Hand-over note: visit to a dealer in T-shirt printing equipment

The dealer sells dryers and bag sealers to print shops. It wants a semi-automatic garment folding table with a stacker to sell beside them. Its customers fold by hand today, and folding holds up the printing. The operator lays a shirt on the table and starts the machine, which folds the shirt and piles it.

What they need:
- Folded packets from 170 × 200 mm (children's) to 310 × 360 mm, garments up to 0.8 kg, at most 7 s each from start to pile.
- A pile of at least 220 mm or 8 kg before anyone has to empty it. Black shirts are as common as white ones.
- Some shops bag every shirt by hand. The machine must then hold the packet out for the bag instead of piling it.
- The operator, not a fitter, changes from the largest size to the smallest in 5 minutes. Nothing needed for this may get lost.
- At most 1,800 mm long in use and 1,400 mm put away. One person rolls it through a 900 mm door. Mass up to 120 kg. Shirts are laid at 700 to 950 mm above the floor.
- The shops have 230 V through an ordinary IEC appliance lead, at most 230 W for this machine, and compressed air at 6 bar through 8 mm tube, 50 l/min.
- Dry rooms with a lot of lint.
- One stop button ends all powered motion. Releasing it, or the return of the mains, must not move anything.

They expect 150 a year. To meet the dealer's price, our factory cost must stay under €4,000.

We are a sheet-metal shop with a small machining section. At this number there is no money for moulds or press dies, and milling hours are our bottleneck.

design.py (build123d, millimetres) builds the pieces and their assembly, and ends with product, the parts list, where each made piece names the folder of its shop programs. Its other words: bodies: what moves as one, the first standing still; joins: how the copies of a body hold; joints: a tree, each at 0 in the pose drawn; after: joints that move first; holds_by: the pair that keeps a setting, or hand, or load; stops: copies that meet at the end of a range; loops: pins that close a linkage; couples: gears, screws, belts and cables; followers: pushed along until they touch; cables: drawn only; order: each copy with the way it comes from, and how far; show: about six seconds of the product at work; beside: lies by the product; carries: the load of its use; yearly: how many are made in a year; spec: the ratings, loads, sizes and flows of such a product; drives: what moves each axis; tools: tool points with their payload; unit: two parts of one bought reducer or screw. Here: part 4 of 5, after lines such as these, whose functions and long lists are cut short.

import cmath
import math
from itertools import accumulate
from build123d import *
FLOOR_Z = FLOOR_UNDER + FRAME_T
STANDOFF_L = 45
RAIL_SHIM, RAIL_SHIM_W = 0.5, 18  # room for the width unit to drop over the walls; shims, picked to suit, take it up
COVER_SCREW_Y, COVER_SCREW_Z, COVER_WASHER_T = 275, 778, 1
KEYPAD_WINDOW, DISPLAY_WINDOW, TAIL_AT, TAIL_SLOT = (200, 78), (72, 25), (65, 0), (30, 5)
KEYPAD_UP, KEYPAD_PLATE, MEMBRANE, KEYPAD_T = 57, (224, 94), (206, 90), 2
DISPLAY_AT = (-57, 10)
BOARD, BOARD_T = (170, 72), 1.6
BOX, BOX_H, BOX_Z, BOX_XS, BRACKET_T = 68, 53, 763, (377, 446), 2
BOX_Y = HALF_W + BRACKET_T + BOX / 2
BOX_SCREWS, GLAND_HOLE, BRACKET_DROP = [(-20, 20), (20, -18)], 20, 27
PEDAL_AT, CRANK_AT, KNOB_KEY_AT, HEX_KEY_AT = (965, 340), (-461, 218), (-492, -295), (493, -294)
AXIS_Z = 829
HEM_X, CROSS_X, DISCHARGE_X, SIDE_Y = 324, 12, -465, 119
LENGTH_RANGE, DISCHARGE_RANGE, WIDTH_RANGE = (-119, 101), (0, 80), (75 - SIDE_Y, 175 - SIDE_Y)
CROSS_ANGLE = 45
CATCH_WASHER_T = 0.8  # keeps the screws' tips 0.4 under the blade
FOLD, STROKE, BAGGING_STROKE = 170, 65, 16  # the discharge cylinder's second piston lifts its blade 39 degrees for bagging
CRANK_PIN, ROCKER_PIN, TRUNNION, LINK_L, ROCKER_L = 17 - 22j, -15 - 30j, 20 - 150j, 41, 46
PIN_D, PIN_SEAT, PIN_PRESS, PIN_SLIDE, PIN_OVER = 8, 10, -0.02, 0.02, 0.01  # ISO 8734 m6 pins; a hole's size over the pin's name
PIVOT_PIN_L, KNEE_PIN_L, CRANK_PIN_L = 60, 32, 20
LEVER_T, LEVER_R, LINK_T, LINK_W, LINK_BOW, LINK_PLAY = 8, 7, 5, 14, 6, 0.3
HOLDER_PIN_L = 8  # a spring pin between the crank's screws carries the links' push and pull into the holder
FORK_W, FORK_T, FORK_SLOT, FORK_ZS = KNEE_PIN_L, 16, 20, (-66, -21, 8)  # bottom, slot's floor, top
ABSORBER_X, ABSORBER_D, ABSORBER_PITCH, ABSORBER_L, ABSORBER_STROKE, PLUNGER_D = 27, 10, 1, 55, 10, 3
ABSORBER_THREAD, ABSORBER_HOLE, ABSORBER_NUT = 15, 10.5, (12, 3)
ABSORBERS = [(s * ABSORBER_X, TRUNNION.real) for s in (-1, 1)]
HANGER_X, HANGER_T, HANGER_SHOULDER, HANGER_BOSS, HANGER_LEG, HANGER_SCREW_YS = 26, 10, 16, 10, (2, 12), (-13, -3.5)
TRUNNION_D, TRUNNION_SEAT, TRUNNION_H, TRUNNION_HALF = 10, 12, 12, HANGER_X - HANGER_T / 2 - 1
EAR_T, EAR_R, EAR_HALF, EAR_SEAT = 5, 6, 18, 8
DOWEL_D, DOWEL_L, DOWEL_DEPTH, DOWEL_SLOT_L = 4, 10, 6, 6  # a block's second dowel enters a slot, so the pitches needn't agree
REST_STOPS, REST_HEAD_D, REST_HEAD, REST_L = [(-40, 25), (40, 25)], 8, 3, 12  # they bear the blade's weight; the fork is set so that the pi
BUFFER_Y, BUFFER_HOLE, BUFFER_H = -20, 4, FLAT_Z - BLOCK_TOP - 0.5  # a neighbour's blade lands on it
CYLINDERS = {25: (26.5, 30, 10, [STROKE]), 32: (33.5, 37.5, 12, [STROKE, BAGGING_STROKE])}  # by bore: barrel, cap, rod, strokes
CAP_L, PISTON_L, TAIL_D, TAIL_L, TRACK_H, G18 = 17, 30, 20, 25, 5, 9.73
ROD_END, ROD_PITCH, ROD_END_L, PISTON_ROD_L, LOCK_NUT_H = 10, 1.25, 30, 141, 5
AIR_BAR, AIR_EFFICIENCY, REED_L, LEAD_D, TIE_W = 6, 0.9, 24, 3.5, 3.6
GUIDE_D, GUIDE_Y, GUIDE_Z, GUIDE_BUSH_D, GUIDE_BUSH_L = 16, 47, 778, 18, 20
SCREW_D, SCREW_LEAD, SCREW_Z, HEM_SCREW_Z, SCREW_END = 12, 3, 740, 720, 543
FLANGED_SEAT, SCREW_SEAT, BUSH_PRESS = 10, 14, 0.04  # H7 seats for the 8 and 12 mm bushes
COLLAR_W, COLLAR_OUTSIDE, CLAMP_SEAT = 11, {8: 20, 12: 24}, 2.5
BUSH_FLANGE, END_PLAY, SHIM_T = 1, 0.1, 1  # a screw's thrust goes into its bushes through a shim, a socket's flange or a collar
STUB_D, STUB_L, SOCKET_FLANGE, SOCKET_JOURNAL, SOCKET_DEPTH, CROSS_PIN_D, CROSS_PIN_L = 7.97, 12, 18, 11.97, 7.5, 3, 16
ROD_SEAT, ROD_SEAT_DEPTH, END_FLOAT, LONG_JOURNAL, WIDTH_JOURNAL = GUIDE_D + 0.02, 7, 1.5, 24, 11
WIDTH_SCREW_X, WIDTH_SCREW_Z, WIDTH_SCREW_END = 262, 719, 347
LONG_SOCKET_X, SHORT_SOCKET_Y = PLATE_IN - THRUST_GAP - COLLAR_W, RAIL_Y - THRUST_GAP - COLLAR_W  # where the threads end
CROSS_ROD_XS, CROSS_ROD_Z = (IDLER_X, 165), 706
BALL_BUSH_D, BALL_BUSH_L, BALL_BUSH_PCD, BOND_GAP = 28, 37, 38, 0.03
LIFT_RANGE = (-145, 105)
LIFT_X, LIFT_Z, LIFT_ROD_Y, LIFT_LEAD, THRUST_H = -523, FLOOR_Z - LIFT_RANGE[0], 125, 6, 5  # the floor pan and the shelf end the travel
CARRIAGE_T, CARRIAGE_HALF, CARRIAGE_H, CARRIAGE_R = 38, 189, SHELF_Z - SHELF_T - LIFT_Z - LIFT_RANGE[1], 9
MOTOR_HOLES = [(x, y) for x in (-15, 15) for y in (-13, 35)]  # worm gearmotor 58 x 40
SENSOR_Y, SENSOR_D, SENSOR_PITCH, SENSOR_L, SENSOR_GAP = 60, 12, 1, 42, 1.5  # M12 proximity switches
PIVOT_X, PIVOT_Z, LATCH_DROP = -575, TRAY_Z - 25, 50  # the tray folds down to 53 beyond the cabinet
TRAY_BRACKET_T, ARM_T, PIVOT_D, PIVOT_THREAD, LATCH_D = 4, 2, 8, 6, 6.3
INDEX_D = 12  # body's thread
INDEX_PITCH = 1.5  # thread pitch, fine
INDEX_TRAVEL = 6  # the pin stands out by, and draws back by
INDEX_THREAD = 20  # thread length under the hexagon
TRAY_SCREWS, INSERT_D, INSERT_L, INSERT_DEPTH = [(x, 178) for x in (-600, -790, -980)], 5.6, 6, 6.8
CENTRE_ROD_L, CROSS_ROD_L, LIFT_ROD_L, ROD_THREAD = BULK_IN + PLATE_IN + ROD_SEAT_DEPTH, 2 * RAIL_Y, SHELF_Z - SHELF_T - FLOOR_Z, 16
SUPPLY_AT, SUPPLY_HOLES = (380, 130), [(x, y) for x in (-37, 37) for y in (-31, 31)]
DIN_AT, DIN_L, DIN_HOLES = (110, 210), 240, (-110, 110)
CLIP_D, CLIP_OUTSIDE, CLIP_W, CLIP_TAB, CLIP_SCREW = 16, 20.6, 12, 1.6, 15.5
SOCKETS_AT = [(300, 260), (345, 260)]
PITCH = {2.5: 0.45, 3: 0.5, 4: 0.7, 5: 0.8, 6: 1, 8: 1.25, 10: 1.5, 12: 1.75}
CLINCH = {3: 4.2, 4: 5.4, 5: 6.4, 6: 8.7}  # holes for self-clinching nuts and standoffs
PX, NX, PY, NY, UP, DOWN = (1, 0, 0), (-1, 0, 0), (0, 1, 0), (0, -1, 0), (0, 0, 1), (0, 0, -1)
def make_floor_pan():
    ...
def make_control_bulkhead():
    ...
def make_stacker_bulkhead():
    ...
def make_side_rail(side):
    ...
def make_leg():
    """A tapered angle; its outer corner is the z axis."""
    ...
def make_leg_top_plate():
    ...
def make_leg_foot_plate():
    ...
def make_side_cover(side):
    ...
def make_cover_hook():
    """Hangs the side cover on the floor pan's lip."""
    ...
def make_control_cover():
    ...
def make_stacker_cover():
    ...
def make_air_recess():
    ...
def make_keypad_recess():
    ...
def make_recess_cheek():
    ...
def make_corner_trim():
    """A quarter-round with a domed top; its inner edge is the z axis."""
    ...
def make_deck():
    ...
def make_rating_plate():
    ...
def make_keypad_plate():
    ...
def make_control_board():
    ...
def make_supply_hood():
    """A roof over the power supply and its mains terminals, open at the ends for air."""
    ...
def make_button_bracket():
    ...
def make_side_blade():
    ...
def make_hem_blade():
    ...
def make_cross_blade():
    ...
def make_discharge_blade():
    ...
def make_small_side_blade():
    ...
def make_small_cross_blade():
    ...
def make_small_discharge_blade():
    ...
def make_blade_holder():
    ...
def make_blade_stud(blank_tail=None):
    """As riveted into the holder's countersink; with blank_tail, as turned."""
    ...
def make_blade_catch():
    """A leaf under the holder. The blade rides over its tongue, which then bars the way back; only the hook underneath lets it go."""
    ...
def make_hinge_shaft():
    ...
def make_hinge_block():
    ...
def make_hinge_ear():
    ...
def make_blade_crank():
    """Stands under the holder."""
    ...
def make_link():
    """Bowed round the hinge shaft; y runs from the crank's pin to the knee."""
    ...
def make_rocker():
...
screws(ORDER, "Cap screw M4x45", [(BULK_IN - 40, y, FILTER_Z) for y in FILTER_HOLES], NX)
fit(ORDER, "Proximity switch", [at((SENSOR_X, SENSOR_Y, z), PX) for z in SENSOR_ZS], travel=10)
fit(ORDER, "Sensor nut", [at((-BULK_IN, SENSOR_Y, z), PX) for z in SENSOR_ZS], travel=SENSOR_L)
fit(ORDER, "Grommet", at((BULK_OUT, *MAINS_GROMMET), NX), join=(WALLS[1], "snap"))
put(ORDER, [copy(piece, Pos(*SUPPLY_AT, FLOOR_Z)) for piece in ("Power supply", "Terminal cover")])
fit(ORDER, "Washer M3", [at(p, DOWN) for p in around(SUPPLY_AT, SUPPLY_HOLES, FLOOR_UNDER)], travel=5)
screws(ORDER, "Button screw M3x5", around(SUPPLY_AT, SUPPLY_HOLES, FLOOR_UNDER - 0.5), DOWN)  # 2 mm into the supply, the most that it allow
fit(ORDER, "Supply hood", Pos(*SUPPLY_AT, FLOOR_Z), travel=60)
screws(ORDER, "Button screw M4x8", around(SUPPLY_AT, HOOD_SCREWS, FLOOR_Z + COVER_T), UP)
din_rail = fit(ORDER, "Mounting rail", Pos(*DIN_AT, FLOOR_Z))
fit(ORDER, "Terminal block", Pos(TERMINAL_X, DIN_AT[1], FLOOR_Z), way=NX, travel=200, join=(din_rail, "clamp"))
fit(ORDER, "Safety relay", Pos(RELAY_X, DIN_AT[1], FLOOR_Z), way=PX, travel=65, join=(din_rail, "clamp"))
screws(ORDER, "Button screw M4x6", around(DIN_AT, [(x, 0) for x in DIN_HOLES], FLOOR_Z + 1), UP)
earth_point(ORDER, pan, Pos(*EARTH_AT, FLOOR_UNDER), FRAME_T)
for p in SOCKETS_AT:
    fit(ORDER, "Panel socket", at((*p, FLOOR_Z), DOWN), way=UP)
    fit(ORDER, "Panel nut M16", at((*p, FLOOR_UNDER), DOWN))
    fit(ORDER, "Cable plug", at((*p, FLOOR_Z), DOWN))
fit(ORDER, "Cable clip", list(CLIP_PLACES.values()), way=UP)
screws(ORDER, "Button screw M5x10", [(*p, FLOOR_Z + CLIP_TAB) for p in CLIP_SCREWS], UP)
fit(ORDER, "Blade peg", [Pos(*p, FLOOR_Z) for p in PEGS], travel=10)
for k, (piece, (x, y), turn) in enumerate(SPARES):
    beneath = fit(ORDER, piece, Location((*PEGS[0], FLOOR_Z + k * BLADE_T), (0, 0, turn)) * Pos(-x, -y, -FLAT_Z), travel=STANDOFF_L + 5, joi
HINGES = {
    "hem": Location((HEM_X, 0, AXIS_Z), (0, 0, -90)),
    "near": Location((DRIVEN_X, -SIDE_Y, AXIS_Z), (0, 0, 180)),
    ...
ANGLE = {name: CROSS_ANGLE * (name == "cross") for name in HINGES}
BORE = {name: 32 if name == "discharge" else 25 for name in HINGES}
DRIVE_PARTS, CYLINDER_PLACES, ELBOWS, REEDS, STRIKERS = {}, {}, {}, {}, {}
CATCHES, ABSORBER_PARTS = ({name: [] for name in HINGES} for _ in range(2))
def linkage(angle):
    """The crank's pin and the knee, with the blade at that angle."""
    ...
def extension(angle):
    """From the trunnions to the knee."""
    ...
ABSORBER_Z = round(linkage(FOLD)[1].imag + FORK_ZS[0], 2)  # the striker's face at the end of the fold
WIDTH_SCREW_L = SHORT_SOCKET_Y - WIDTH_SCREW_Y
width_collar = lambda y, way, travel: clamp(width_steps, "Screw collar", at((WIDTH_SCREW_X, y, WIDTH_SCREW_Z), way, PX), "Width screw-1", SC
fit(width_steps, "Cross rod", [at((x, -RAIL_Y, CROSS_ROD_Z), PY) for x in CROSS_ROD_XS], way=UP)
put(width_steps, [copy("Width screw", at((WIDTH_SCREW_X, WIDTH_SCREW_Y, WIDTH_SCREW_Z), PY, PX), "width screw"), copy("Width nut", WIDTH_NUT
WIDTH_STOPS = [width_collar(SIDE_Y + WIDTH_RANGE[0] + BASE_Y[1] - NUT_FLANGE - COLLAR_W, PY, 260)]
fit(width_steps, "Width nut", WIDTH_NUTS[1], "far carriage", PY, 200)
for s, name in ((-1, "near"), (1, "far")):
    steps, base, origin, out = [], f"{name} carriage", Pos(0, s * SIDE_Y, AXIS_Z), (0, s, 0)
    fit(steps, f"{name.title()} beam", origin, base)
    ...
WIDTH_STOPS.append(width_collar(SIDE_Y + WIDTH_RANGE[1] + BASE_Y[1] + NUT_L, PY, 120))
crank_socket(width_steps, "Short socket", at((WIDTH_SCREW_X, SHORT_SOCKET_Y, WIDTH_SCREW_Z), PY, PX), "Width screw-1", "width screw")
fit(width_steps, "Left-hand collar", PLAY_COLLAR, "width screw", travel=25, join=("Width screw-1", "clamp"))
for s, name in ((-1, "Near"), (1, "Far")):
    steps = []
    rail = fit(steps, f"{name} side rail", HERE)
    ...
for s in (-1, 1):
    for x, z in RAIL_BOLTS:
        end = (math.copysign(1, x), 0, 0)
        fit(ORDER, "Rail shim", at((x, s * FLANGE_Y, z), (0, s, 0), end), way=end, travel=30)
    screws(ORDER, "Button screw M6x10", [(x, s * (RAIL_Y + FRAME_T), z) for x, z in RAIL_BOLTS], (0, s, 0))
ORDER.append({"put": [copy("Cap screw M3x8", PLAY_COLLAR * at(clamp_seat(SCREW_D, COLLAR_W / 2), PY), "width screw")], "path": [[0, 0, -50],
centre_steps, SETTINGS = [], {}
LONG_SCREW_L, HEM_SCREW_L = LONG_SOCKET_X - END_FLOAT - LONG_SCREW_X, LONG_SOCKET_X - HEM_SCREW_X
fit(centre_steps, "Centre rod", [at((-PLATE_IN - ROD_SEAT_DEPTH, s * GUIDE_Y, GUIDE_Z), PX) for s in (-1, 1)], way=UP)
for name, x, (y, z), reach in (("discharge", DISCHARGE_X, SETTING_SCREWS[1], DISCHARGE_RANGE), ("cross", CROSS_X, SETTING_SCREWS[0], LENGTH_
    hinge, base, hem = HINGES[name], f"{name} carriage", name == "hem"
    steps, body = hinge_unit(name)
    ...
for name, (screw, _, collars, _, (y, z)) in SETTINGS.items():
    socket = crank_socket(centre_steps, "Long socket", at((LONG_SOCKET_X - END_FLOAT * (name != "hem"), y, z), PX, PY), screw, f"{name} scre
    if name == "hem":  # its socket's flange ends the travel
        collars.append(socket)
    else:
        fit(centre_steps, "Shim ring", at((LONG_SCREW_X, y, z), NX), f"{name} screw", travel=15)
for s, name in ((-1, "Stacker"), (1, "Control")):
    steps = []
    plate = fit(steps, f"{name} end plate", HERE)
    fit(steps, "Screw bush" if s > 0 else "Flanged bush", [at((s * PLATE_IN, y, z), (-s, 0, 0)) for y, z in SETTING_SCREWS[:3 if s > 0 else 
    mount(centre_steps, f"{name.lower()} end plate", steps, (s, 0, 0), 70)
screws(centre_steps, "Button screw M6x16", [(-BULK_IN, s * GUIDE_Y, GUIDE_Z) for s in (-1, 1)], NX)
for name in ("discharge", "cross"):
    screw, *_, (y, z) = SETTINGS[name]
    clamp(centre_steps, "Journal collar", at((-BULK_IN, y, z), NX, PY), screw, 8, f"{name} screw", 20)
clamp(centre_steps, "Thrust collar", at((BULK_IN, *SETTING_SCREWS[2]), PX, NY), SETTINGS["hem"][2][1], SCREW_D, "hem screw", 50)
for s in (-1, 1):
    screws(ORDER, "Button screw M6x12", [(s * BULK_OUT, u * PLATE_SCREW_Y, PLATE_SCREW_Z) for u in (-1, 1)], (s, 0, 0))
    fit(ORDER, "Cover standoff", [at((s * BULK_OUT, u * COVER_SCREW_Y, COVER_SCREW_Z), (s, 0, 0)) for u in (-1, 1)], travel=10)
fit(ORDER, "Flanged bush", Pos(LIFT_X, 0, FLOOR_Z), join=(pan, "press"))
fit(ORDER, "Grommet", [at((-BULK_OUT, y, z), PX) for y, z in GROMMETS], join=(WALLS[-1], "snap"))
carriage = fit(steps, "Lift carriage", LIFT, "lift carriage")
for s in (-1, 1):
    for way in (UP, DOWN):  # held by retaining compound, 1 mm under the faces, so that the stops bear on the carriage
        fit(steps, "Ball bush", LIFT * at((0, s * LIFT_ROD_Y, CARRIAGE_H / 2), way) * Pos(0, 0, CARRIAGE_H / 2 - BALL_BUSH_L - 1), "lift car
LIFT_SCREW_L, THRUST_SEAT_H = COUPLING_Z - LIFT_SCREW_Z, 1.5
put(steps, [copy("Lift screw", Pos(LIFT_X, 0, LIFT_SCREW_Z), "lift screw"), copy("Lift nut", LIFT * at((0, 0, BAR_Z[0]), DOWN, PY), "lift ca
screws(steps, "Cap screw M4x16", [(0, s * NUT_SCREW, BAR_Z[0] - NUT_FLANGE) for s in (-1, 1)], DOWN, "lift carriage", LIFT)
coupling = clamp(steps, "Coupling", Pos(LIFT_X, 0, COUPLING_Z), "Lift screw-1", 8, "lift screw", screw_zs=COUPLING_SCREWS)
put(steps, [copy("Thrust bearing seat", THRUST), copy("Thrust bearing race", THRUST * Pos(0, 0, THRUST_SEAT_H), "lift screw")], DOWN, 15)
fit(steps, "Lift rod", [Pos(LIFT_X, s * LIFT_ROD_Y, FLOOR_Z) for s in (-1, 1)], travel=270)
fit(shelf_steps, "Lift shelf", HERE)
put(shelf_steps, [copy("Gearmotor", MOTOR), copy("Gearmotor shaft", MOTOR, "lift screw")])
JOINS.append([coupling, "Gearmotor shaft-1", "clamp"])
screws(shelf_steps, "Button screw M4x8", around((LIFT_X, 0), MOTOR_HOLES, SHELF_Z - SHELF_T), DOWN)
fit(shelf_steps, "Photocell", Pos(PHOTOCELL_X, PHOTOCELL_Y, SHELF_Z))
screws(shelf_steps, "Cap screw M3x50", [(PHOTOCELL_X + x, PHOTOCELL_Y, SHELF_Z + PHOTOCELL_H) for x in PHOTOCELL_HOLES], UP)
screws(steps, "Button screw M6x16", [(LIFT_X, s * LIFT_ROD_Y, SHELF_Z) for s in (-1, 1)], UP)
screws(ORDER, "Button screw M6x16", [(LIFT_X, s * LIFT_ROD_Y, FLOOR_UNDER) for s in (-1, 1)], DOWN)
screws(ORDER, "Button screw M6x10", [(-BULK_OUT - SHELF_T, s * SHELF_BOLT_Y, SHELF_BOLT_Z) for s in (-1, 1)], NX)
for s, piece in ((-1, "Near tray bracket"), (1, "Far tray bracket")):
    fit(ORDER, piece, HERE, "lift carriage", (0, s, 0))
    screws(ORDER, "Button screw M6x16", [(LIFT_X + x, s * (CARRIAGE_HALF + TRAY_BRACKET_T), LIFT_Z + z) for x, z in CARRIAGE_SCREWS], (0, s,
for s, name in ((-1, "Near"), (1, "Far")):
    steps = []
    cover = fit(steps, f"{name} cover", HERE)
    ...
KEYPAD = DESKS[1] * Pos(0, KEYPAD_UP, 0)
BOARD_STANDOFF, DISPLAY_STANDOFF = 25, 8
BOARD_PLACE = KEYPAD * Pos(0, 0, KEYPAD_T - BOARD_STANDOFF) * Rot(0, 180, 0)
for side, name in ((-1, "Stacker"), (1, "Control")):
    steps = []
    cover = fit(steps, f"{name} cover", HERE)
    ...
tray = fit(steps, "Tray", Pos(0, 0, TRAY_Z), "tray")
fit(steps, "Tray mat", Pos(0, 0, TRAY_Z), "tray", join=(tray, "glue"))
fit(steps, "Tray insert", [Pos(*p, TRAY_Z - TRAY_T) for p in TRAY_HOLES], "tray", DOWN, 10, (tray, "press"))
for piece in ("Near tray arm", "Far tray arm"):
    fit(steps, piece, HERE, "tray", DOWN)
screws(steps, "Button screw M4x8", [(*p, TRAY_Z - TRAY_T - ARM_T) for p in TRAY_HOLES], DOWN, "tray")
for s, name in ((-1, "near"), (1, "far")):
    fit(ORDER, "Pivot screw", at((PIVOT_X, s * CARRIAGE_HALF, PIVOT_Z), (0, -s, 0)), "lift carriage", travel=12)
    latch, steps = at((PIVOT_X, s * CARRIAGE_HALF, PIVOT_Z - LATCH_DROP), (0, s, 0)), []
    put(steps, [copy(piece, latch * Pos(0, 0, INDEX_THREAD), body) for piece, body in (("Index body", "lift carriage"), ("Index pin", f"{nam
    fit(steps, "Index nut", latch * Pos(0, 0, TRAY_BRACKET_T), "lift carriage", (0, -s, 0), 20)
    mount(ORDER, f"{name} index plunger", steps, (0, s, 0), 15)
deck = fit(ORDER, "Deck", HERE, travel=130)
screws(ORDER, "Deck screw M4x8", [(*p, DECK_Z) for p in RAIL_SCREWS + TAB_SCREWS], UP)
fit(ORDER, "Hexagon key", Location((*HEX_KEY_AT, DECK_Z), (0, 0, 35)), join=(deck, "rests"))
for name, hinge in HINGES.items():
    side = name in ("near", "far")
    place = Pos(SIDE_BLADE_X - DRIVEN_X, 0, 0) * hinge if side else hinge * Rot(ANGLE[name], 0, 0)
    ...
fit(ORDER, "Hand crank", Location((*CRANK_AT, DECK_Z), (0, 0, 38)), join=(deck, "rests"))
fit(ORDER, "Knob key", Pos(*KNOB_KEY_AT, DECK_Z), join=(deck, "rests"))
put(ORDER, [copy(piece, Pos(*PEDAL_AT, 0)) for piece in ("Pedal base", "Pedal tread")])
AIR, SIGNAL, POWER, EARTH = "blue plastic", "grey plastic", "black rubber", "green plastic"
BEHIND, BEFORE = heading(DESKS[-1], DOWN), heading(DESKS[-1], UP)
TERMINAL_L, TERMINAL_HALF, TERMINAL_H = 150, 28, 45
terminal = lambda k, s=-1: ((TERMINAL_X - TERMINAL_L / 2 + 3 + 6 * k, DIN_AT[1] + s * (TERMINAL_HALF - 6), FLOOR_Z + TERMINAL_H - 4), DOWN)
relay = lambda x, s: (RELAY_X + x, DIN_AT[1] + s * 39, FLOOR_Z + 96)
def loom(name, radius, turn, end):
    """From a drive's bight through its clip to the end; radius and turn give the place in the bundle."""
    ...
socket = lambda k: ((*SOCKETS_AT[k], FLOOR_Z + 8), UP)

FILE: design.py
cable(3.5, SIGNAL, socket(1), ((270, 255, 520), NX), (relay(3, 1), DOWN))  # the stop button's two channels
cable(3.5, SIGNAL, socket(1), ((270, 265, 514), NX), (relay(9, 1), DOWN))  # reset
cable(3.5, SIGNAL, socket(1), ((240, 290, 470), NX), terminal(19, 1))
cable(3.5, SIGNAL, socket(0), ((250, 275, 455), NX), ((170, 275, 460), (-0.7, -0.7, 0)), terminal(23, 1))
# the board's plugs along its lower edge: place on the board, lead's diameter
BOARD_PLUGS = {"reeds": (-53, 6), "sensors": (-19, 5), "valves": (19, 6), "motor": (42, 4), "power": (61, 5)}
PLUG_Y, DISPLAY_PLUG, KEYPAD_PLUG = -29, (20, 29), (-50, 29)
for k, (x, d) in enumerate(BOARD_PLUGS.values()):
    cable(d, SIGNAL, (spot(BOARD_PLACE, (x, PLUG_Y, BOARD_T)), BEHIND), *loom("board", 5, 72 * k, terminal(3 * k + 2, 1)))
cable(3, SIGNAL, (spot(KEYPAD, (DISPLAY_AT[0] + 12, DISPLAY_AT[1], -12)), PY), (spot(KEYPAD, (-20, 30, -14)), heading(KEYPAD, PY)), (spot(KEYPAD, (-20, 48, -26)), BEHIND), (spot(BOARD_PLACE, (*DISPLAY_PLUG, BOARD_T)), BEFORE))
cable(1, SIGNAL, (spot(KEYPAD, (*TAIL_AT, KEYPAD_T)), BEHIND), (spot(KEYPAD, (58, 25, -12)), heading(KEYPAD, PY)), (spot(KEYPAD, (50, 44, -24)), BEHIND), (spot(BOARD_PLACE, (*KEYPAD_PLUG, BOARD_T)), BEFORE))
gland, plug = (lambda k: (BOX_XS[k], BOX_Y, BOX_Z - 18)), (lambda k: ((*SOCKETS_AT[k], FLOOR_Z - 42), UP))
cable(5, SIGNAL, (gland(1), DOWN), ((sum(BOX_XS) / 2, BOX_Y, BOX_Z - 55), NX), (gland(0), UP))
cable(6, SIGNAL, (gland(0), DOWN), ((365, 372, 400), DOWN), ((355, 320, 305), NY), plug(1))
cable(6, "#d8d8d4 plastic", ((PEDAL_AT[0] + 18, PEDAL_AT[1] - 85, 18), NY), ((975, 175, 3), (-0.5, -0.85, 0)), ((840, 118, 3), NX), ((620, 150, 3), (-1, 0.1, 0)), ((340, 190, 60), (-0.6, 0.3, 0.7)), plug(0))


def placed(piece, shape):
    return [place * shape for place in PLACES[piece]]


if __name__ == "__main__":
    assembly = Compound(children=[
        *placed("Floor pan", make_floor_pan()),  # Floor pan
        *placed("Control bulkhead", make_control_bulkhead()),  # Control bulkhead
        *placed("Stacker bulkhead", make_stacker_bulkhead()),  # Stacker bulkhead
        *placed("Near side rail", make_side_rail(-1)),  # Near side rail
        *placed("Far side rail", make_side_rail(1)),  # Far side rail
        *placed("Leg", make_leg()),  # Leg
        *placed("Leg top plate", make_leg_top_plate()),  # Leg top plate
        *placed("Leg foot plate", make_leg_foot_plate()),  # Leg foot plate
        *placed("Near cover", make_side_cover(-1)),  # Near cover
        *placed("Far cover", make_side_cover(1)),  # Far cover
        *placed("Cover hook", make_cover_hook()),  # Cover hook
        *placed("Control cover", make_control_cover()),  # Control cover
        *placed("Stacker cover", make_stacker_cover()),  # Stacker cover
        *placed("Air recess", make_air_recess()),  # Air recess
        *placed("Keypad recess", make_keypad_recess()),  # Keypad recess
        *placed("Recess cheek", make_recess_cheek()),  # Recess cheek
        *placed("Corner trim", make_corner_trim()),  # Corner trim
        *placed("Deck", make_deck()),  # Deck
        *placed("Rating plate", make_rating_plate()),  # Rating plate
        *placed("Keypad plate", make_keypad_plate()),  # Keypad plate
        *placed("Control board", make_control_board()),  # Control board
        *placed("Button bracket", make_button_bracket()),  # Button bracket
        *placed("Supply hood", make_supply_hood()),  # Supply hood
        *placed("Side blade", make_side_blade()),  # Side blade
        *placed("Hem blade", make_hem_blade()),  # Hem blade
        *placed("Cross blade", make_cross_blade()),  # Cross blade
        *placed("Discharge blade", make_discharge_blade()),  # Discharge blade
        *placed("Small side blade", make_small_side_blade()),  # Small side blade
        *placed("Small cross blade", make_small_cross_blade()),  # Small cross blade
        *placed("Small discharge blade", make_small_discharge_blade()),  # Small discharge blade
        *placed("Blade holder", make_blade_holder()),  # Blade holder
        *placed("Blade stud", make_blade_stud()),  # Blade stud
        *placed("Blade catch", make_blade_catch()),  # Blade catch
        *placed("Hinge shaft", make_hinge_shaft()),  # Hinge shaft
        *placed("Hinge block", make_hinge_block()),  # Hinge block
        *placed("Hinge ear", make_hinge_ear()),  # Hinge ear
        *placed("Blade crank", make_blade_crank()),  # Blade crank
        *placed("Link", make_link()),  # Link
        *placed("Rocker", make_rocker()),  # Rocker
        *placed("Rod fork", make_rod_fork()),  # Rod fork
        *placed("Striker", make_striker()),  # Striker
        *placed("Cylinder hanger", make_cylinder_hanger()),  # Cylinder hanger
        *placed("Nut lug", make_nut_lug(SCREW_Z)),  # Nut lug
        *placed("Hem nut lug", make_nut_lug(HEM_SCREW_Z)),  # Hem nut lug
        *placed("Stacker end plate", make_end_plate(-1)),  # Stacker end plate
        *placed("Control end plate", make_end_plate(1)),  # Control end plate
        *placed("Long socket", make_crank_socket(SCREW_END - LONG_SOCKET_X)),  # Long socket
        *placed("Short socket", make_crank_socket(WIDTH_SCREW_END - SHORT_SOCKET_Y)),  # Short socket
        *placed("Centre rod", make_guide_rod(CENTRE_ROD_L, both_ends=False)),  # Centre rod
        *placed("Cross rod", make_guide_rod(CROSS_ROD_L)),  # Cross rod
        *placed("Lift rod", make_guide_rod(LIFT_ROD_L)),  # Lift rod
        *placed("Near beam", make_side_beam(-1)),  # Near beam
        *placed("Far beam", make_side_beam(1)),  # Far beam
        *placed("Apron", make_apron()),  # Apron
        *placed("Lift shelf", make_lift_shelf()),  # Lift shelf
        *placed("Lift carriage", make_lift_carriage()),  # Lift carriage
        *placed("Near tray bracket", make_tray_bracket(-1)),  # Near tray bracket
        *placed("Far tray bracket", make_tray_bracket(1)),  # Far tray bracket
        *placed("Near tray arm", make_tray_arm(-1)),  # Near tray arm
        *placed("Far tray arm", make_tray_arm(1)),  # Far tray arm
        *placed("Tray", make_tray()),  # Tray
        *placed("Tray mat", make_tray_mat()),  # Tray mat
        *placed("Cap screw M8x12", make_cap_screw(8, 12)),  # Cap screw M8x12
        *placed("Cap screw M4x30", make_cap_screw(4, 30)),  # Cap screw M4x30
        *placed("Cap screw M4x35", make_cap_screw(4, 35)),  # Cap screw M4x35
        *placed("Cap screw M4x45", make_cap_screw(4, 45)),  # Cap screw M4x45
        *placed("Button screw M3x5", make_button_screw(3, 5)),  # Button screw M3x5
        *placed("Button screw M4x6", make_button_screw(4, 6)),  # Button screw M4x6
        *placed("Cap screw M3x8", make_cap_screw(3, 8)),  # Cap screw M3x8
        *placed("Cap screw M4x10", make_cap_screw(4, 10)),  # Cap screw M4x10
        *placed("Cap screw M5x25", make_cap_screw(5, 25)),  # Cap screw M5x25
        *placed("Button screw M2.5x4", make_button_screw(2.5, 4)),  # Button screw M2.5x4
        *placed("Button screw M4x10", make_button_screw(4, 10)),  # Button screw M4x10
        *placed("Button screw M5x10", make_button_screw(5, 10)),  # Button screw M5x10
        *placed("Button screw M6x16", make_button_screw(6, 16)),  # Button screw M6x16
        *placed("Button screw M4x5", make_button_screw(4, 5)),  # Button screw M4x5
        *placed("Cap screw M4x12", make_cap_screw(4, 12)),  # Cap screw M4x12
        *placed("Button screw M6x10", make_button_screw(6, 10)),  # Button screw M6x10
        *placed("Button screw M6x20", make_button_screw(6, 20)),  # Button screw M6x20
        *placed("Cap screw M4x16", make_cap_screw(4, 16)),  # Cap screw M4x16
        *placed("Button screw M6x12", make_button_screw(6, 12)),  # Button screw M6x12
        *placed("Button screw M4x8", make_button_screw(4, 8)),  # Button screw M4x8
        *placed("Cap screw M3x50", make_cap_screw(3, 50)),  # Cap screw M3x50
        *placed("Countersunk screw M5x16", make_countersunk_screw(5, 16)),  # Countersunk screw M5x16
        *placed("Button screw M3x6", make_button_screw(3, 6)),  # Button screw M3x6
        *placed("Button screw M3x4", make_button_screw(3, 4)),  # Button screw M3x4
        *placed("Deck screw M4x8", make_button_screw(4, 8)),  # Deck screw M4x8
        *placed("Trim screw 3.5x13", make_wood_screw()),  # Trim screw 3.5x13
        *placed("Nut M4", make_nut(4, 7, 3.2)),  # Nut M4
        *placed("Nut M5", make_nut(5, 8, 4.7)),  # Nut M5
        *placed("Nut M12", make_nut(12, 18, 10.8)),  # Nut M12
        *placed("Washer M2.5", make_ring(2.7, 8, CATCH_WASHER_T)),  # Washer M2.5
        *placed("Washer M3", make_ring(3.2, 7, 0.5)),  # Washer M3
        *placed("Cover washer", make_ring(5.3, 15, COVER_WASHER_T)),  # Cover washer
        *placed("Rail shim", make_rail_shim()),  # Rail shim
        *placed("Clinch nut M3", make_clinch_nut(3)),  # Clinch nut M3
        *placed("Clinch nut M4", make_clinch_nut(4)),  # Clinch nut M4
        *placed("Clinch nut M5", make_clinch_nut(5)),  # Clinch nut M5
        *placed("Clinch nut M6", make_clinch_nut(6)),  # Clinch nut M6
        *placed("Earth stud", make_earth_stud()),  # Earth stud
        *placed("Crank pin", make_dowel_pin(PIN_D, CRANK_PIN_L)),  # Crank pin
        *placed("Knee pin", make_dowel_pin(PIN_D, KNEE_PIN_L)),  # Knee pin
        *placed("Rocker pin", make_dowel_pin(PIN_D, PIVOT_PIN_L)),  # Rocker pin
        *placed("Block dowel", make_dowel_pin(DOWEL_D, DOWEL_L)),  # Block dowel
        *placed("Spring pin", make_spring_pin(CROSS_PIN_L)),  # Spring pin
        *placed("Holder pin", make_spring_pin(HOLDER_PIN_L)),  # Holder pin
        *placed("Shim ring", make_ring(8, 14, SHIM_T)),  # Shim ring
        *placed("Tray insert", make_ring(4, INSERT_D, INSERT_L)),  # Tray insert
        *placed("Board standoff", make_ring(3, CLINCH[3], BOARD_STANDOFF)),  # Board standoff
        *placed("Display standoff", make_ring(3, CLINCH[3], DISPLAY_STANDOFF)),  # Display standoff
        *placed("Rest stop", make_rest_stop()),  # Rest stop
        *placed("Shock absorber", make_absorber_body()),  # Shock absorber
        *placed("Absorber plunger", make_absorber_plunger()),  # Absorber plunger
        *placed("Absorber nut", make_nut(ABSORBER_D, *ABSORBER_NUT)),  # Absorber nut
        *placed("Blade buffer", make_buffer()),  # Blade buffer
        *placed("Pivot screw", make_shoulder_screw()),  # Pivot screw
        *placed("Cover standoff", make_cover_standoff()),  # Cover standoff
        *placed("Blade peg", make_cover_standoff()),  # Blade peg
        *placed("Rod nut", make_nut(ROD_END, 16, LOCK_NUT_H)),  # Rod nut
        *placed("Index nut", make_nut(INDEX_D, 18, 6)),  # Index nut
        *placed("Panel nut M12", make_nut(12, 14, 3)),  # Panel nut M12
        *placed("Sensor nut", make_nut(SENSOR_D, 17, 4)),  # Sensor nut
        *placed("Panel nut M16", make_nut(16, 19, 3)),  # Panel nut M16
        *placed("Regulator nut", make_ring(30, 38, 7)),  # Regulator nut
        *placed("Gauge nut", make_ring(40, 46, 6)),  # Gauge nut
        *placed("Earth tag", make_ring(4.3, 10, 0.8)),  # Earth tag
        *placed("Toothed lock washer", make_ring(4.3, 8, 0.5)),  # Toothed lock washer
        *placed("Grommet", make_grommet()),  # Grommet
        *placed("Cable clip", make_cable_clip()),  # Cable clip
        *placed("Cable tie", make_cable_tie()),  # Cable tie
        *placed("Flanged bush", make_flanged_bush(8.03, FLANGED_SEAT, 7.5, 15)),  # Flanged bush
        *placed("Screw bush", make_flanged_bush(SCREW_D + 0.05, SCREW_SEAT, 10, 18)),  # Screw bush
        *placed("Guide bush", make_bush(GUIDE_D, GUIDE_BUSH_D, GUIDE_BUSH_L)),  # Guide bush
        *placed("Ear bush", make_flanged_bush(6.03, EAR_SEAT, 8, 12)),  # Ear bush
        *placed("Lever bush", make_bush(PIN_D, PIN_SEAT, LEVER_T)),  # Lever bush
        *placed("Fork bush", make_bush(PIN_D, PIN_SEAT, (FORK_W - FORK_SLOT) / 2)),  # Fork bush
        *placed("Trunnion bush", make_bush(TRUNNION_D, TRUNNION_SEAT, HANGER_T)),  # Trunnion bush
        *placed("Ball bush", make_bush(GUIDE_D, BALL_BUSH_D, BALL_BUSH_L, fit=-BOND_GAP)),  # Ball bush
        *placed("Flanged ball bush", make_flanged_ball_bush()),  # Flanged ball bush
        *placed("Thrust bearing seat", make_ring(8.2, 16, THRUST_SEAT_H)),  # Thrust bearing seat
        *placed("Thrust bearing race", make_ring(8, 16, THRUST_H - THRUST_SEAT_H)),  # Thrust bearing race
        *placed("Screw collar", make_collar(SCREW_D)),  # Screw collar
        *placed("Thrust collar", make_collar(SCREW_D)),  # Thrust collar
        *placed("Left-hand collar", make_collar(SCREW_D)),  # Left-hand collar
        *placed("Journal collar", make_collar(8)),  # Journal collar
        *placed("Coupling", make_coupling()),  # Coupling
        *placed("Small cylinder", make_cylinder_body(25)),  # Small cylinder
        *placed("Small piston rod", make_cylinder_rod(25)),  # Small piston rod
        *placed("Large cylinder", make_cylinder_body(32)),  # Large cylinder
        *placed("Large piston rod", make_cylinder_rod(32)),  # Large piston rod
        *placed("Flow control", make_flow_control()),  # Flow control
        *placed("Bagging throttle", make_flow_control()),  # Bagging throttle
        *placed("Reed switch", make_reed_switch()),  # Reed switch
        *placed("Long screw", make_lead_screw(LONG_SCREW_L, LONG_JOURNAL)),  # Long screw
        *placed("Long nut", make_lead_nut()),  # Long nut
        *placed("Hem screw", make_lead_screw(HEM_SCREW_L, journal=0)),  # Hem screw
        *placed("Hem nut", make_lead_nut()),  # Hem nut
        *placed("Width screw", make_lead_screw(WIDTH_SCREW_L, WIDTH_JOURNAL)),  # Width screw
        *placed("Width nut", make_lead_nut()),  # Width nut
        *placed("Lift screw", make_lead_screw(LIFT_SCREW_L, STUB_L, pinned=False)),  # Lift screw
        *placed("Lift nut", make_lead_nut()),  # Lift nut
        *placed("Gearmotor", make_gearmotor()),  # Gearmotor
        *placed("Gearmotor shaft", make_gearmotor_shaft()),  # Gearmotor shaft
        *placed("Photocell", make_photocell()),  # Photocell
        *placed("Proximity switch", make_proximity_switch()),  # Proximity switch
        *placed("Index body", make_index_body()),  # Index body
        *placed("Index pin", make_index_plunger()),  # Index pin
        *placed("Castor head", make_castor_head()),  # Castor head
        *placed("Castor fork", make_castor_fork()),  # Castor fork
        *placed("Castor wheel", make_castor_wheel()),  # Castor wheel
        *placed("Lock barrel", make_lock_barrel()),  # Lock barrel

        *placed("Lock plug", make_lock_plug()),  # Lock plug
        *placed("Lock cam", make_lock_cam()),  # Lock cam
        *placed("Lock nut", make_nut(19, 22, 3)),  # Lock nut
        *placed("Mains inlet", make_inlet()),  # Mains inlet
        *placed("Membrane keypad", make_membrane()),  # Membrane keypad
        *placed("Display", make_display()),  # Display
        *placed("Regulator", make_regulator()),  # Regulator
        *placed("Gauge", make_gauge()),  # Gauge
        *placed("Gauge dial", make_gauge_dial()),  # Gauge dial
        *placed("Air switch", make_air_switch()),  # Air switch
        *placed("Air filter", make_air_filter()),  # Air filter
        *placed("Air union", make_air_union()),  # Air union
        *placed("Valve base", make_valve_base()),  # Valve base
        *placed("Blade valve", make_valve(1)),  # Blade valve
        *placed("Bagging valve", make_valve(1, ports=1)),  # Bagging valve
        *placed("Three-position valve", make_valve(2)),  # Three-position valve
        *placed("Dump valve", make_dump_valve()),  # Dump valve
        *placed("Power supply", make_power_supply()),  # Power supply
        *placed("Terminal cover", make_terminal_cover()),  # Terminal cover
        *placed("Mounting rail", make_din_rail()),  # Mounting rail
        *placed("Terminal block", make_rail_unit(TERMINAL_L, TERMINAL_HALF, TERMINAL_H)),  # Terminal block
        *placed("Safety relay", make_rail_unit(24, 45, 100)),  # Safety relay
        *placed("Panel socket", make_panel_socket()),  # Panel socket
        *placed("Cable plug", make_cable_plug()),  # Cable plug
        *placed("Stop box", make_button_box()),  # Stop box
        *placed("Stop button", make_stop_button()),  # Stop button
        *placed("Start box", make_button_box()),  # Start box
        *placed("Start button", make_start_button()),  # Start button
        *placed("Pedal base", make_pedal_base()),  # Pedal base
        *placed("Pedal tread", make_pedal_tread()),  # Pedal tread
        *placed("Hand crank", make_crank()),  # Hand crank
        *placed("Knob key", make_knob_key()),  # Knob key
        *placed("Hexagon key", make_hex_key()),  # Hexagon key
    ])


# ================================================================ product
def made(folder, material, finish, **more):
    return {"folder": folder, "material": material, "finish": finish, **more}


def bought(name, material, finish, grams, *threads):
    return {"bought": name, "material": material, "finish": finish, "grams": grams, "threads": list(threads)}


def thread(male, d, start, end, pitch=None):
    return {"male": male, "d": d, "pitch": pitch or PITCH[d], "from": list(start), "to": list(end)}


def along_z(male, d, z0, z1, pitch=None):
    return thread(male, d, (0, 0, z0), (0, 0, z1), pitch)


def clamp_threads(d, screw_zs=(COLLAR_W / 2,)):
    return [thread(False, 3, (x, -0.6, z), (x, -7, z)) for x, _, z in (clamp_seat(d, z) for z in screw_zs)]


def cylinder_pieces(size, label, kind, grams):
    name = f"{kind}, front trunnions, adjustable cushions, magnetic piston, rod thread M{ROD_END}x{ROD_PITCH} x {ROD_END_L}"
    ports = [thread(False, G18, (0, -CYLINDERS[size][1] / 2, z), (0, 7.5 - CYLINDERS[size][1] / 2, z), 0.907) for z in cap_zs(size)]
    return {
        f"{label} cylinder": bought(name, "aluminium", "aluminium", grams[0], *ports),
        f"{label} piston rod": bought(name, "stainless steel", "stainless steel", grams[1], along_z(True, ROD_END, 0, -ROD_END_L, ROD_PITCH)),
    }


def lead_screw_pieces(label, name, length):
    return {f"{label} screw": bought(name, "steel", "steel", round(0.72 * length)), f"{label} nut": bought(name, "bronze", "bronze", 55)}


def dowel_pin(d, length):
    return bought(f"hardened dowel pin {d} m6 x {length}, steel, ISO 8734", "hardened steel, 60 HRC", "steel", round(0.00615 * d * d * length, 1))


def blade_drive(name):
    lever = (extension(1) - extension(0)) / math.radians(1)  # 16 mm at rest, where the load is greatest; 28 at 45 degrees, 9 at the end of the fold
    torque = AIR_BAR / 10 * math.pi * BORE[name] ** 2 / 4 * lever / 1000
    return {"joint": f"{name} blade", "by": DRIVE_PARTS[name], "rated": round(AIR_EFFICIENCY * torque, 1), "peak": round(torque, 1), "speed": {"cross": 440, "discharge": 300}.get(name, 500), "brake": False}


def pivot(name, point):
    return {"at": spot(HINGES[name], (0, point.real, point.imag)), "axis": heading(HINGES[name], PX)}


def blade_joints(name):
    angle = ANGLE[name]
    after = {"after": {"cross blade": -CROSS_ANGLE}} if name in ("near", "far") else {}  # a side blade waits until the cross blade is home
    hinge = lambda part, on, point: {"name": f"{name} {part}", "type": "hinge", "on": f"{name} {on}", "moves": f"{name} {part}", **pivot(name, point)}
    return [
        {**hinge("blade", "carriage", 0), "range": [-angle, FOLD - angle], **after},
        hinge("link", "blade", linkage(angle)[0]),
        hinge("rocker", "carriage", ROCKER_PIN),
        hinge("cylinder", "carriage", TRUNNION),
        {**hinge("rod", "cylinder", TRUNNION), "type": "slide", "axis": heading(CYLINDER_PLACES[name], UP), "range": [extension(end) - extension(angle) for end in (0, FOLD)], **after},
        *[{"name": f"{name} plunger {k + 1}", "type": "slide", "on": f"{name} carriage", "moves": f"{name} plunger {k + 1}", "at": spot(HINGES[name], (*p, ABSORBER_Z)), "axis": UP, "range": [0, ABSORBER_STROKE]} for k, p in enumerate(ABSORBERS)],
    ]


def turns(reach):
    return [mm * 360 / SCREW_LEAD for mm in reach]


def setting_joints(name):
    screw, nut, _, reach, (y, z) = SETTINGS[name]
    return [
        {"name": f"{name} setting", "type": "slide", "on": "frame", "moves": f"{name} carriage", "at": spot(HINGES[name], (0, 0, GUIDE_Z - AXIS_Z)), "axis": PX, "range": list(reach), "after": CLEARED[name]},
        {"name": f"{name} screw", "type": "hinge", "on": "frame", "moves": f"{name} screw", "at": [SCREW_END, y, z], "axis": NX, "range": turns(reach), "after": CLEARED[name], "holds_by": [screw, nut]},
    ]


FOLDED = {"cross blade": FOLD - CROSS_ANGLE, "discharge blade": FOLD}
CLEARED = {"hem": {"hem blade": FOLD}, "cross": {"discharge blade": FOLD}, "discharge": {"discharge blade": FOLD}}
STEEL, SHEET, ALLOY, PLATE, TURNING = "mild steel S235", "steel DC01", "aluminium 5052-H32", "aluminium 6061-T6", "free-cutting steel 11SMnPb30"
WHITE, BLACK, GREY = "#e9e8ee paint", "#1d1d20 paint", "#8d919e paint"
STANDARD = {"Cap": "ISO4762", "Button": "ISO7380", "Countersunk": "ISO10642", "Deck": "ISO7380"}
CASTOR = "swivel castor, stem 75 x 25, M12 x 25, brake, 60 kg"
LOCK = "cam lock 19 x 20, keyed alike"
VALVES = "valve terminal, six stations: four 5/2, one 5/3 exhaust-centre and one 3/2 solenoid valve, 24 V 3 W, 6 mm push-in, silencers"
THRUST_BEARING = f"thrust ball bearing F8-16M, 8 x 16 x {THRUST_H}, greased"
GEARMOTOR = "worm gear motor 24 V 200 rpm, 0.35 N m, 0.6 A, 58 x 40, shaft 8 mm"
INDEX = "index plunger M12x1.5, pin 6, travel 6, with rest position"
ABSORBER = f"hydraulic shock absorber M{ABSORBER_D}x{ABSORBER_PITCH} x {ABSORBER_L}, stroke {ABSORBER_STROKE}, 6 J, self-compensating, with stop face and return spring"
GAUGE = "panel pressure gauge 40, 0 to 10 bar, 6 mm push-in"
STOP, START = "yellow enclosure 68 x 68 with latching 40 mm mushroom stop switch, 2 NC, 24 V 6 A", "push button station 68 x 68, green, 2 NO"
PEDAL = "start pedal with yellow tread, 1 NO, 24 V 3 A, 84 x 134"
SUPPLY = "enclosed power supply 24 V 50 W, 2.2 A, 99 x 82 x 30"
LIFT_SPEED = 200 / 60 * LIFT_LEAD
CYCLE = [("cross", -CROSS_ANGLE, 0.7), *[(name, angle, 0.45) for name in ("hem", "far", "near") for angle in (FOLD, 0)], ("cross", FOLD - CROSS_ANGLE, 0.5), ("cross", -CROSS_ANGLE, 0.5)]
TRAY_RISES = [round(LIFT_SPEED * time) for time in accumulate(step[2] for step in CYCLE)]

product = {
    "name": "Garment folding table with stacker",
    "yearly": 150,
    "pieces": {
        "Floor pan": made("floor_pan", STEEL, BLACK),
        "Control bulkhead": made("control_bulkhead", STEEL, BLACK),
        "Stacker bulkhead": made("stacker_bulkhead", STEEL, BLACK),
        "Near side rail": made("near_side_rail", STEEL, BLACK),
        "Far side rail": made("far_side_rail", STEEL, BLACK),
        "Leg": made("leg", STEEL, BLACK),
        "Leg top plate": made("leg_top_plate", STEEL, BLACK),
        "Leg foot plate": made("leg_foot_plate", STEEL, BLACK),
        "Near cover": made("near_cover", SHEET, WHITE),
        "Far cover": made("far_cover", SHEET, WHITE),
        "Cover hook": made("cover_hook", SHEET, WHITE),
        "Control cover": made("control_cover", SHEET, WHITE),
        "Stacker cover": made("stacker_cover", SHEET, WHITE),
        "Air recess": made("air_recess", SHEET, WHITE),
        "Keypad recess": made("keypad_recess", SHEET, WHITE),
        "Recess cheek": made("recess_cheek", SHEET, WHITE),
        "Corner trim": made("corner_trim", "beech", "beech"),
        "Deck": made("deck", SHEET, BLACK),
        "Rating plate": made("rating_plate", ALLOY, BLACK),
        "Keypad plate": made("keypad_plate", ALLOY, WHITE),
        "Control board": made("control_board", "FR4", "green plastic"),
        "Button bracket": made("button_bracket", SHEET, WHITE),
        "Supply hood": made("supply_hood", "galvanised steel DX51D", "zinc steel"),
        "Side blade": made("side_blade", ALLOY, GREY),
        "Hem blade": made("hem_blade", ALLOY, GREY),
        "Cross blade": made("cross_blade", ALLOY, GREY),
        "Discharge blade": made("discharge_blade", ALLOY, GREY),
        "Small side blade": made("small_side_blade", ALLOY, GREY),
        "Small cross blade": made("small_cross_blade", ALLOY, GREY),
        "Small discharge blade": made("small_discharge_blade", ALLOY, GREY),
        "Blade holder": made("blade_holder", STEEL, "zinc steel"),
        "Blade stud": made("blade_stud", "stainless steel 304", "stainless steel", set=True),
        "Blade catch": made("blade_catch", "stainless spring steel 301", "stainless steel", flexible=True),
        "Hinge shaft": made("hinge_shaft", "steel C45", "zinc steel"),
        "Hinge block": made("hinge_block", PLATE, "aluminium"),
        "Hinge ear": made("hinge_ear", STEEL, "zinc steel"),
        "Blade crank": made("blade_crank", STEEL, "zinc steel"),
        "Link": made("link", STEEL, "zinc steel"),
        "Rocker": made("rocker", STEEL, "zinc steel"),
        "Rod fork": made("rod_fork", PLATE, "aluminium"),
        "Striker": made("striker", STEEL, "zinc steel"),
        "Cylinder hanger": made("cylinder_hanger", PLATE, "aluminium"),
        "Nut lug": made("nut_lug", PLATE, "aluminium"),
        "Hem nut lug": made("hem_nut_lug", PLATE, "aluminium"),
        "Stacker end plate": made("stacker_end_plate", PLATE, "aluminium"),
        "Control end plate": made("control_end_plate", PLATE, "aluminium"),
        "Long socket": made("long_socket", TURNING, "zinc steel"),
        "Short socket": made("short_socket", TURNING, "zinc steel"),
        "Centre rod": made("centre_rod", "hardened shaft steel", "steel"),
        "Cross rod": made("cross_rod", "hardened shaft steel", "steel"),
        "Lift rod": made("lift_rod", "hardened shaft steel", "steel"),
        "Near beam": made("near_beam", STEEL, "zinc steel"),
        "Far beam": made("far_beam", STEEL, "zinc steel"),
        "Apron": made("apron", ALLOY, "aluminium"),
        "Lift shelf": made("lift_shelf", STEEL, "zinc steel"),
        "Lift carriage": made("lift_carriage", PLATE, "aluminium"),
        "Near tray bracket": made("near_tray_bracket", STEEL, "zinc steel"),
        "Far tray bracket": made("far_tray_bracket", STEEL, "zinc steel"),
        "Near tray arm": made("near_tray_arm", STEEL, "zinc steel"),
        "Far tray arm": made("far_tray_arm", STEEL, "zinc steel"),
        "Tray": made("tray", "phenolic laminate", "#c3c4cf paint"),
        "Tray mat": made("tray_mat", "rubber EPDM", "black rubber"),
        **{name: {"bought": f"{STANDARD[name.split()[0]]} {name.split()[-1]}", "finish": "blackened steel" if "Deck" in name else "zinc steel"} for name in PLACES if " screw M" in name},
        "Trim screw 3.5x13": {"bought": "TAPPING 3.5x13"},
        **{f"Nut M{d}": {"bought": f"ISO4032 M{d}"} for d in (4, 5, 12)},
        "Washer M2.5": bought("large washer DIN 9021 M2.5, 8 x 0.8", "steel", "zinc steel", 0.28),
        "Washer M3": {"bought": "ISO7089 M3"},
        **{f"Clinch nut M{d}": {"bought": f"CLINCH M{d}"} for d in CLINCH},
        "Earth stud": {"bought": "STUD M4x10"},
        "Cover washer": bought("large washer ISO7093 M5, 15 x 1", "steel", "zinc steel", 1.2),
        "Rail shim": bought(f"slotted shim for M6, {RAIL_SHIM_W} x {RAIL_SHIM_W} x {RAIL_SHIM}, from a set of 0.1 to 1", "stainless steel", "stainless steel", 1),
        "Crank pin": dowel_pin(PIN_D, CRANK_PIN_L),
        "Knee pin": dowel_pin(PIN_D, KNEE_PIN_L),
        "Rocker pin": dowel_pin(PIN_D, PIVOT_PIN_L),
        "Block dowel": dowel_pin(DOWEL_D, DOWEL_L),
        "Spring pin": bought(f"slotted spring pin ISO 8752 {CROSS_PIN_D} x {CROSS_PIN_L}, heavy duty", "spring steel", "blackened steel", 0.55),
        "Holder pin": bought(f"slotted spring pin ISO 8752 {CROSS_PIN_D} x {HOLDER_PIN_L}, heavy duty", "spring steel", "blackened steel", 0.28),
        "Shim ring": bought("shim ring 8 x 14 x 1, steel, DIN 988", "steel", "steel", 0.8),
        "Tray insert": bought(f"knurled expansion insert for compact laminate M4 x {INSERT_L}", "brass", "brass", 0.6, along_z(False, 4, 0, INSERT_L)),
        "Board standoff": {"bought": f"STANDOFF M3x{BOARD_STANDOFF}"},
        "Display standoff": {"bought": f"STANDOFF M3x{DISPLAY_STANDOFF}"},
        "Rest stop": bought(f"stop screw M5 x {REST_L} with polyurethane head {REST_HEAD_D} x {REST_HEAD} and locking patch", "steel", "black rubber", 2.1, along_z(True, 5, 0, -REST_L)),
        "Shock absorber": bought(ABSORBER, "steel", "blackened steel", 21, along_z(True, ABSORBER_D, 3, ABSORBER_L, ABSORBER_PITCH)),
        "Absorber plunger": bought(ABSORBER, "hardened steel", "chrome", 1.2),
        "Absorber nut": bought(f"lock nut M{ABSORBER_D}x{ABSORBER_PITCH}, {ABSORBER_NUT[0]} across flats", "steel", "zinc steel", 1.2, along_z(False, ABSORBER_D, 0, ABSORBER_NUT[1], ABSORBER_PITCH)),
        "Blade buffer": bought(f"push-in rubber buffer 8 x {BUFFER_H}, for a hole of {BUFFER_HOLE}", "rubber", "black rubber", 0.6),
        "Pivot screw": bought("shoulder screw 8 x 4, M6 x 6, with locking patch", "steel", "blackened steel", 8, along_z(True, 6, 0, -PIVOT_THREAD)),
        **{name: bought(f"hexagon standoff M5 x {STANDOFF_L}, male and female", "steel", "zinc steel", 18, along_z(True, 5, 0, -6), along_z(False, 5, STANDOFF_L, STANDOFF_L - 12)) for name in ("Cover standoff", "Blade peg")},
        "Rod nut": {"bought": f"ISO4035 M{ROD_END}x{ROD_PITCH}"},
        "Index nut": {"bought": f"ISO4035 M{INDEX_D}x{INDEX_PITCH}"},
        "Panel nut M12": bought("panel nut M12x0.75", "brass", "nickel", 1.4, along_z(False, 12, 0, 3, 0.75)),
        "Sensor nut": bought("panel nut M12x1", "brass", "nickel", 4, along_z(False, SENSOR_D, 0, 4, SENSOR_PITCH)),
        "Panel nut M16": bought("panel nut M16x1", "brass", "nickel", 3, along_z(False, 16, 0, 3, 1)),
        "Regulator nut": bought("panel ring nut M30x1.5", "PA6", "black plastic", 4, along_z(False, 30, 0, 7, 1.5)),
        "Gauge nut": bought("panel ring nut M40x1", "PA6", "black plastic", 4, along_z(False, 40, 0, 6, 1)),
        "Earth tag": bought("ring terminal M4", "copper", "zinc steel", 0.45),
        "Toothed lock washer": bought("toothed lock washer M4, DIN 6797", "steel", "zinc steel", 0.14),
        "Grommet": bought("rubber grommet 10 x 14 x 2.5", "rubber", "black rubber", 1),
        "Cable clip": bought(f"rubber-lined P-clip {CLIP_D} x {CLIP_W}, DIN 3016", "steel", "zinc steel", 8),
        "Cable tie": bought("black nylon tie, 3.6 wide, cut to length", "PA6", "black plastic", 0.5),
        "Flanged bush": bought("flanged composite bush 8 x 10 x 7.5, flange 15", "steel", "bronze", 2.3),
        "Screw bush": bought("flanged bronze bush 12 x 14 x 10, flange 18", "bronze", "bronze", 4.5),
        "Guide bush": bought("wrapped composite bush 16 x 18 x 20", "steel", "bronze", 8),
        "Ear bush": bought("flanged composite bush 6 x 8 x 8, flange 12", "steel", "bronze", 1.7),
        "Lever bush": bought("wrapped composite bush 8 x 10 x 8", "steel", "bronze", 1.7),
        "Fork bush": bought("wrapped composite bush 8 x 10 x 6", "steel", "bronze", 1.3),
        "Trunnion bush": bought("wrapped composite bush 10 x 12 x 10", "steel", "bronze", 2.6),
        "Ball bush": bought("linear ball bush 16 x 28 x 37, standard, 774 N", "steel", "steel", 69),
        "Flanged ball bush": bought("linear ball bush 16 x 28 x 70, flanged, 1230 N", "steel", "steel", 190),
        "Thrust bearing seat": bought(THRUST_BEARING, "steel", "steel", 1.4),
        "Thrust bearing race": bought(THRUST_BEARING, "steel", "steel", 2.6),
        # tapped for its lead screw, whose thread takes a crank's thrust; both are drawn plain
        "Screw collar": bought("slit clamping collar Tr12x3, 24 x 11", "steel", "blackened steel", 26, *clamp_threads(SCREW_D)),
        "Thrust collar": bought("slit clamping collar 12 x 24 x 11", "steel", "blackened steel", 26, *clamp_threads(SCREW_D)),
        "Left-hand collar": bought("slit clamping collar Tr12x3 left hand, 24 x 11", "steel", "blackened steel", 26, *clamp_threads(SCREW_D)),
        "Journal collar": bought("slit clamping collar 8 x 20 x 11", "steel", "blackened steel", 20, *clamp_threads(8)),
        "Coupling": bought("slit clamping coupling 8 x 8, 20 x 25", "aluminium", "aluminium", 15, *clamp_threads(8, COUPLING_SCREWS)),
        **cylinder_pieces(25, "Small", f"round air cylinder 25 x {STROKE}", (300, 87)),
        **cylinder_pieces(32, "Large", f"round dual-stroke air cylinder 32 x {BAGGING_STROKE} and {STROKE}", (560, 120)),
        "Flow control": bought("one-way flow control elbow G1/8, 6 mm tube", "brass", "nickel", 22, along_z(True, G18, 0, -6, 0.907)),
        "Bagging throttle": bought("two-way flow control elbow G1/8, 6 mm tube", "brass", "nickel", 22, along_z(True, G18, 0, -6, 0.907)),
        "Reed switch": bought("reed switch for a cylinder's groove, with clamping clip, 30 V 0.1 A", "PA6", "black plastic", 3),
        **lead_screw_pieces("Long", "lead screw Tr12x3 x 997, ends finished, with bronze flange nut", LONG_SCREW_L),
        **lead_screw_pieces("Hem", "lead screw Tr12x3 x 177, ends finished, with bronze flange nut", HEM_SCREW_L),
        **lead_screw_pieces("Width", "right and left hand lead screw Tr12x3 x 668, ends finished, with two bronze flange nuts", WIDTH_SCREW_L),
        **lead_screw_pieces("Lift", "lead screw Tr12x6 P3 x 353, ends finished, with bronze flange nut", LIFT_SCREW_L),
        "Gearmotor": bought(GEARMOTOR, "zinc alloy", "zinc steel", 390, *[thread(False, 4, (*p, 0), (*p, -6)) for p in MOTOR_HOLES]),
        "Gearmotor shaft": bought(GEARMOTOR, "steel", "steel", 18),
        "Photocell": bought("diffuse photoelectric sensor with background suppression, 400 mm range on black, 24 V 30 mA, NPN", "ABS", "#2b3590 plastic", 25),
        "Proximity switch": bought("inductive proximity switch M12x1, 4 mm on all metals, 24 V 10 mA, NPN", "brass", "nickel", 25, along_z(True, SENSOR_D, 0, SENSOR_L - 8, SENSOR_PITCH)),
        "Index body": bought(INDEX, "steel", "zinc steel", 16, along_z(True, INDEX_D, -1, -INDEX_THREAD, INDEX_PITCH)),
        "Index pin": bought(INDEX, "steel", "black plastic", 16),
        "Castor head": bought(CASTOR, "steel", "zinc steel", 69, along_z(True, 12, 0, 25)),
        "Castor fork": bought(CASTOR, "steel", "zinc steel", 156),
        "Castor wheel": bought(CASTOR, "rubber", "#4a4a48 plastic", 101),
        "Lock barrel": bought(LOCK, "zinc", "chrome", 21, along_z(True, 19, 0, -20, 1)),
        "Lock plug": bought(LOCK, "zinc", "zinc steel", 18, along_z(False, 4, -21.8, -13.8)),
        "Lock cam": bought("straight lock cam 35, 6 mm square hole", "steel", "zinc steel", 9),
        "Lock nut": bought("panel nut M19x1", "steel", "zinc steel", 3, along_z(False, 19, 0, 3, 1)),
        "Mains inlet": bought("IEC C14 appliance inlet with two-pole switch and 2 A fuse, 250 V, screwed", "PA6", "black plastic", 35),
        "Membrane keypad": bought("self-adhesive membrane keypad, 19 keys, 4 x 5 matrix", "PET", "#8f949b plastic", 22),
        "Display": bought("LCD module 16 x 2 with I2C backpack, 5 V 30 mA", "FR4", "#7fd11c plastic", 38),
        "Regulator": bought("panel pressure regulator, 0 to 8 bar, 6 mm push-in", "PA6", "black plastic", 130, along_z(True, 30, 0, 12, 1.5)),
        "Gauge": bought(GAUGE, "steel", "black plastic", 65, along_z(True, 40, 0, -22, 1)),
        "Gauge dial": bought(GAUGE, "aluminium", "white paint", 2),
        "Air switch": bought("toggle air valve 3/2, 6 mm push-in", "brass", "nickel", 45, along_z(True, 12, 0, 9, 0.75)),
        "Air filter": bought("air filter 5 um with automatic drain, 8 and 6 mm push-in", "aluminium", "aluminium", 150),
        "Air union": bought("bulkhead push-in union, 8 mm tube, M16x1", "brass", "nickel", 30, along_z(True, 16, 0, 22, 1)),
        "Valve base": bought(VALVES, "aluminium", "aluminium", 480),
        "Blade valve": bought(VALVES, "aluminium", "#c9ccd0 plastic", 125),
        "Bagging valve": bought(VALVES, "aluminium", "#c9ccd0 plastic", 120),
        "Three-position valve": bought(VALVES, "aluminium", "#c9ccd0 plastic", 190),
        "Dump valve": bought("soft-start and dump solenoid valve 3/2, 24 V 3 W, 6 mm push-in", "aluminium", "aluminium", 180),
        "Power supply": bought(SUPPLY, "aluminium", "aluminium", 230, *[thread(False, 3, (*p, 0), (*p, 2)) for p in SUPPLY_HOLES]),
        "Terminal cover": bought(SUPPLY, "PC", "clear", 1.5),
        "Mounting rail": bought(f"top-hat rail EN 60715, 35 x 7.5 x {DIN_L}", "steel", "zinc steel", 80),
        "Terminal block": bought("pluggable terminal block, 25 double-deck terminals with coded plugs, 2.5 mm2, 500 V 20 A, with rail clip", "PA6", "#9a9c9e plastic", 300),
        "Safety relay": bought("two-channel safety relay with monitored manual reset and rail clip, 24 V 2 W, 6 A contacts", "PA6", "yellow plastic", 170),
        "Panel socket": bought("GX16 panel socket, 8 pins, 125 V 5 A", "zinc", "nickel", 12, along_z(True, 16, 0, 11.5, 1)),
        "Cable plug": bought("GX16 cable plug, 8 pins, 125 V 5 A", "zinc", "nickel", 20, along_z(False, 16, 6.5, 11.5, 1)),
        "Stop box": bought(STOP, "PC", "#f0d820 plastic", 111, *[thread(False, 4, (*p, 0), (*p, 8)) for p in BOX_SCREWS]),
        "Stop button": bought(STOP, "PA6", "#d8222c plastic", 28),
        "Start box": bought(START, "PC", "#2b303a plastic", 111, *[thread(False, 4, (*p, 0), (*p, 8)) for p in BOX_SCREWS]),
        "Start button": bought(START, "PA6", "#2fae8c plastic", 20),
        "Pedal base": bought(PEDAL, "steel", "black paint", 260),
        "Pedal tread": bought(PEDAL, "ABS", "#e8c812 plastic", 90),
        "Hand crank": bought("hand crank, 70 mm radius, 5 mm hexagon bit", "steel", "zinc steel", 95),
        "Knob key": bought("hexagon key 5 mm with a round knob", "steel", "#8d919e plastic", 25),
        "Hexagon key": bought("hexagon key 4 mm, ISO 2936", "steel", "zinc steel", 11),
    },
    "bodies": BODIES,
    "joins": JOINS,
    "joints": [
        *[joint for name in SETTINGS for joint in setting_joints(name)],
        {"name": "width screw", "type": "hinge", "on": "frame", "moves": "width screw", "at": [WIDTH_SCREW_X, 0, WIDTH_SCREW_Z], "axis": NY, "range": turns(WIDTH_RANGE), "after": FOLDED, "holds_by": ["Width screw-1", "Width nut-2"]},
        *[{"name": f"{name} width", "type": "slide", "on": "frame", "moves": f"{name} carriage", "at": [CROSS_ROD_XS[1], s * SIDE_Y, CROSS_ROD_Z], "axis": [0, s, 0], "range": list(WIDTH_RANGE), "after": FOLDED} for s, name in ((-1, "near"), (1, "far"))],
        *[joint for name in HINGES for joint in blade_joints(name)],
        {"name": "tray lift", "type": "slide", "on": "frame", "moves": "lift carriage", "at": [LIFT_X, 0, LIFT_Z], "axis": UP, "range": list(LIFT_RANGE)},
        {"name": "lift screw", "type": "hinge", "on": "frame", "moves": "lift screw", "at": [LIFT_X, 0, LIFT_Z], "axis": DOWN},
        *[{"name": f"{name} latch", "type": "slide", "on": "lift carriage", "moves": f"{name} latch", "at": [PIVOT_X, s * CARRIAGE_HALF, PIVOT_Z - LATCH_DROP], "axis": [0, s, 0], "range": [0, INDEX_TRAVEL]} for s, name in ((-1, "near"), (1, "far"))],
        {"name": "tray fold", "type": "hinge", "on": "lift carriage", "moves": "tray", "at": [PIVOT_X, 0, PIVOT_Z], "axis": NY, "range": [0, 90], "after": {"near latch": INDEX_TRAVEL, "far latch": INDEX_TRAVEL}, "holds_by": ["Index pin-1", "Near tray arm-1"]},
    ],
    "stops": [
        *[{"joint": f"{name} blade", "at": FOLD - ANGLE[name], "between": [STRIKERS[name], ABSORBER_PARTS[name][0][0]]} for name in HINGES],
        *[{"joint": f"{name} setting", "at": end, "between": [nut, collar]} for name, (_, nut, collars, reach, _) in SETTINGS.items() for end, collar in zip(reach, collars)],
        *[{"joint": "far width", "at": end, "between": ["Width nut-2", collar]} for end, collar in zip(WIDTH_RANGE, WIDTH_STOPS)],
        *[{"joint": "tray lift", "at": end, "between": [carriage, stop]} for end, stop in zip(LIFT_RANGE, (pan, "Lift shelf-1"))],
        *[{"joint": "tray fold", "at": end, "between": ["Tray-1", "Near tray bracket-1"]} for end in (0, 90)],
    ],
    "followers": [{"joint": f"{name} plunger {k + 1}", "between": [plunger, STRIKERS[name]], "toward": -1} for name in HINGES for k, (_, plunger) in enumerate(ABSORBER_PARTS[name])],

    "loops": [{"between": [f"{name} {part}", f"{name} link"], **pivot(name, linkage(ANGLE[name])[1])} for name in HINGES for part in ("rocker", "rod")],
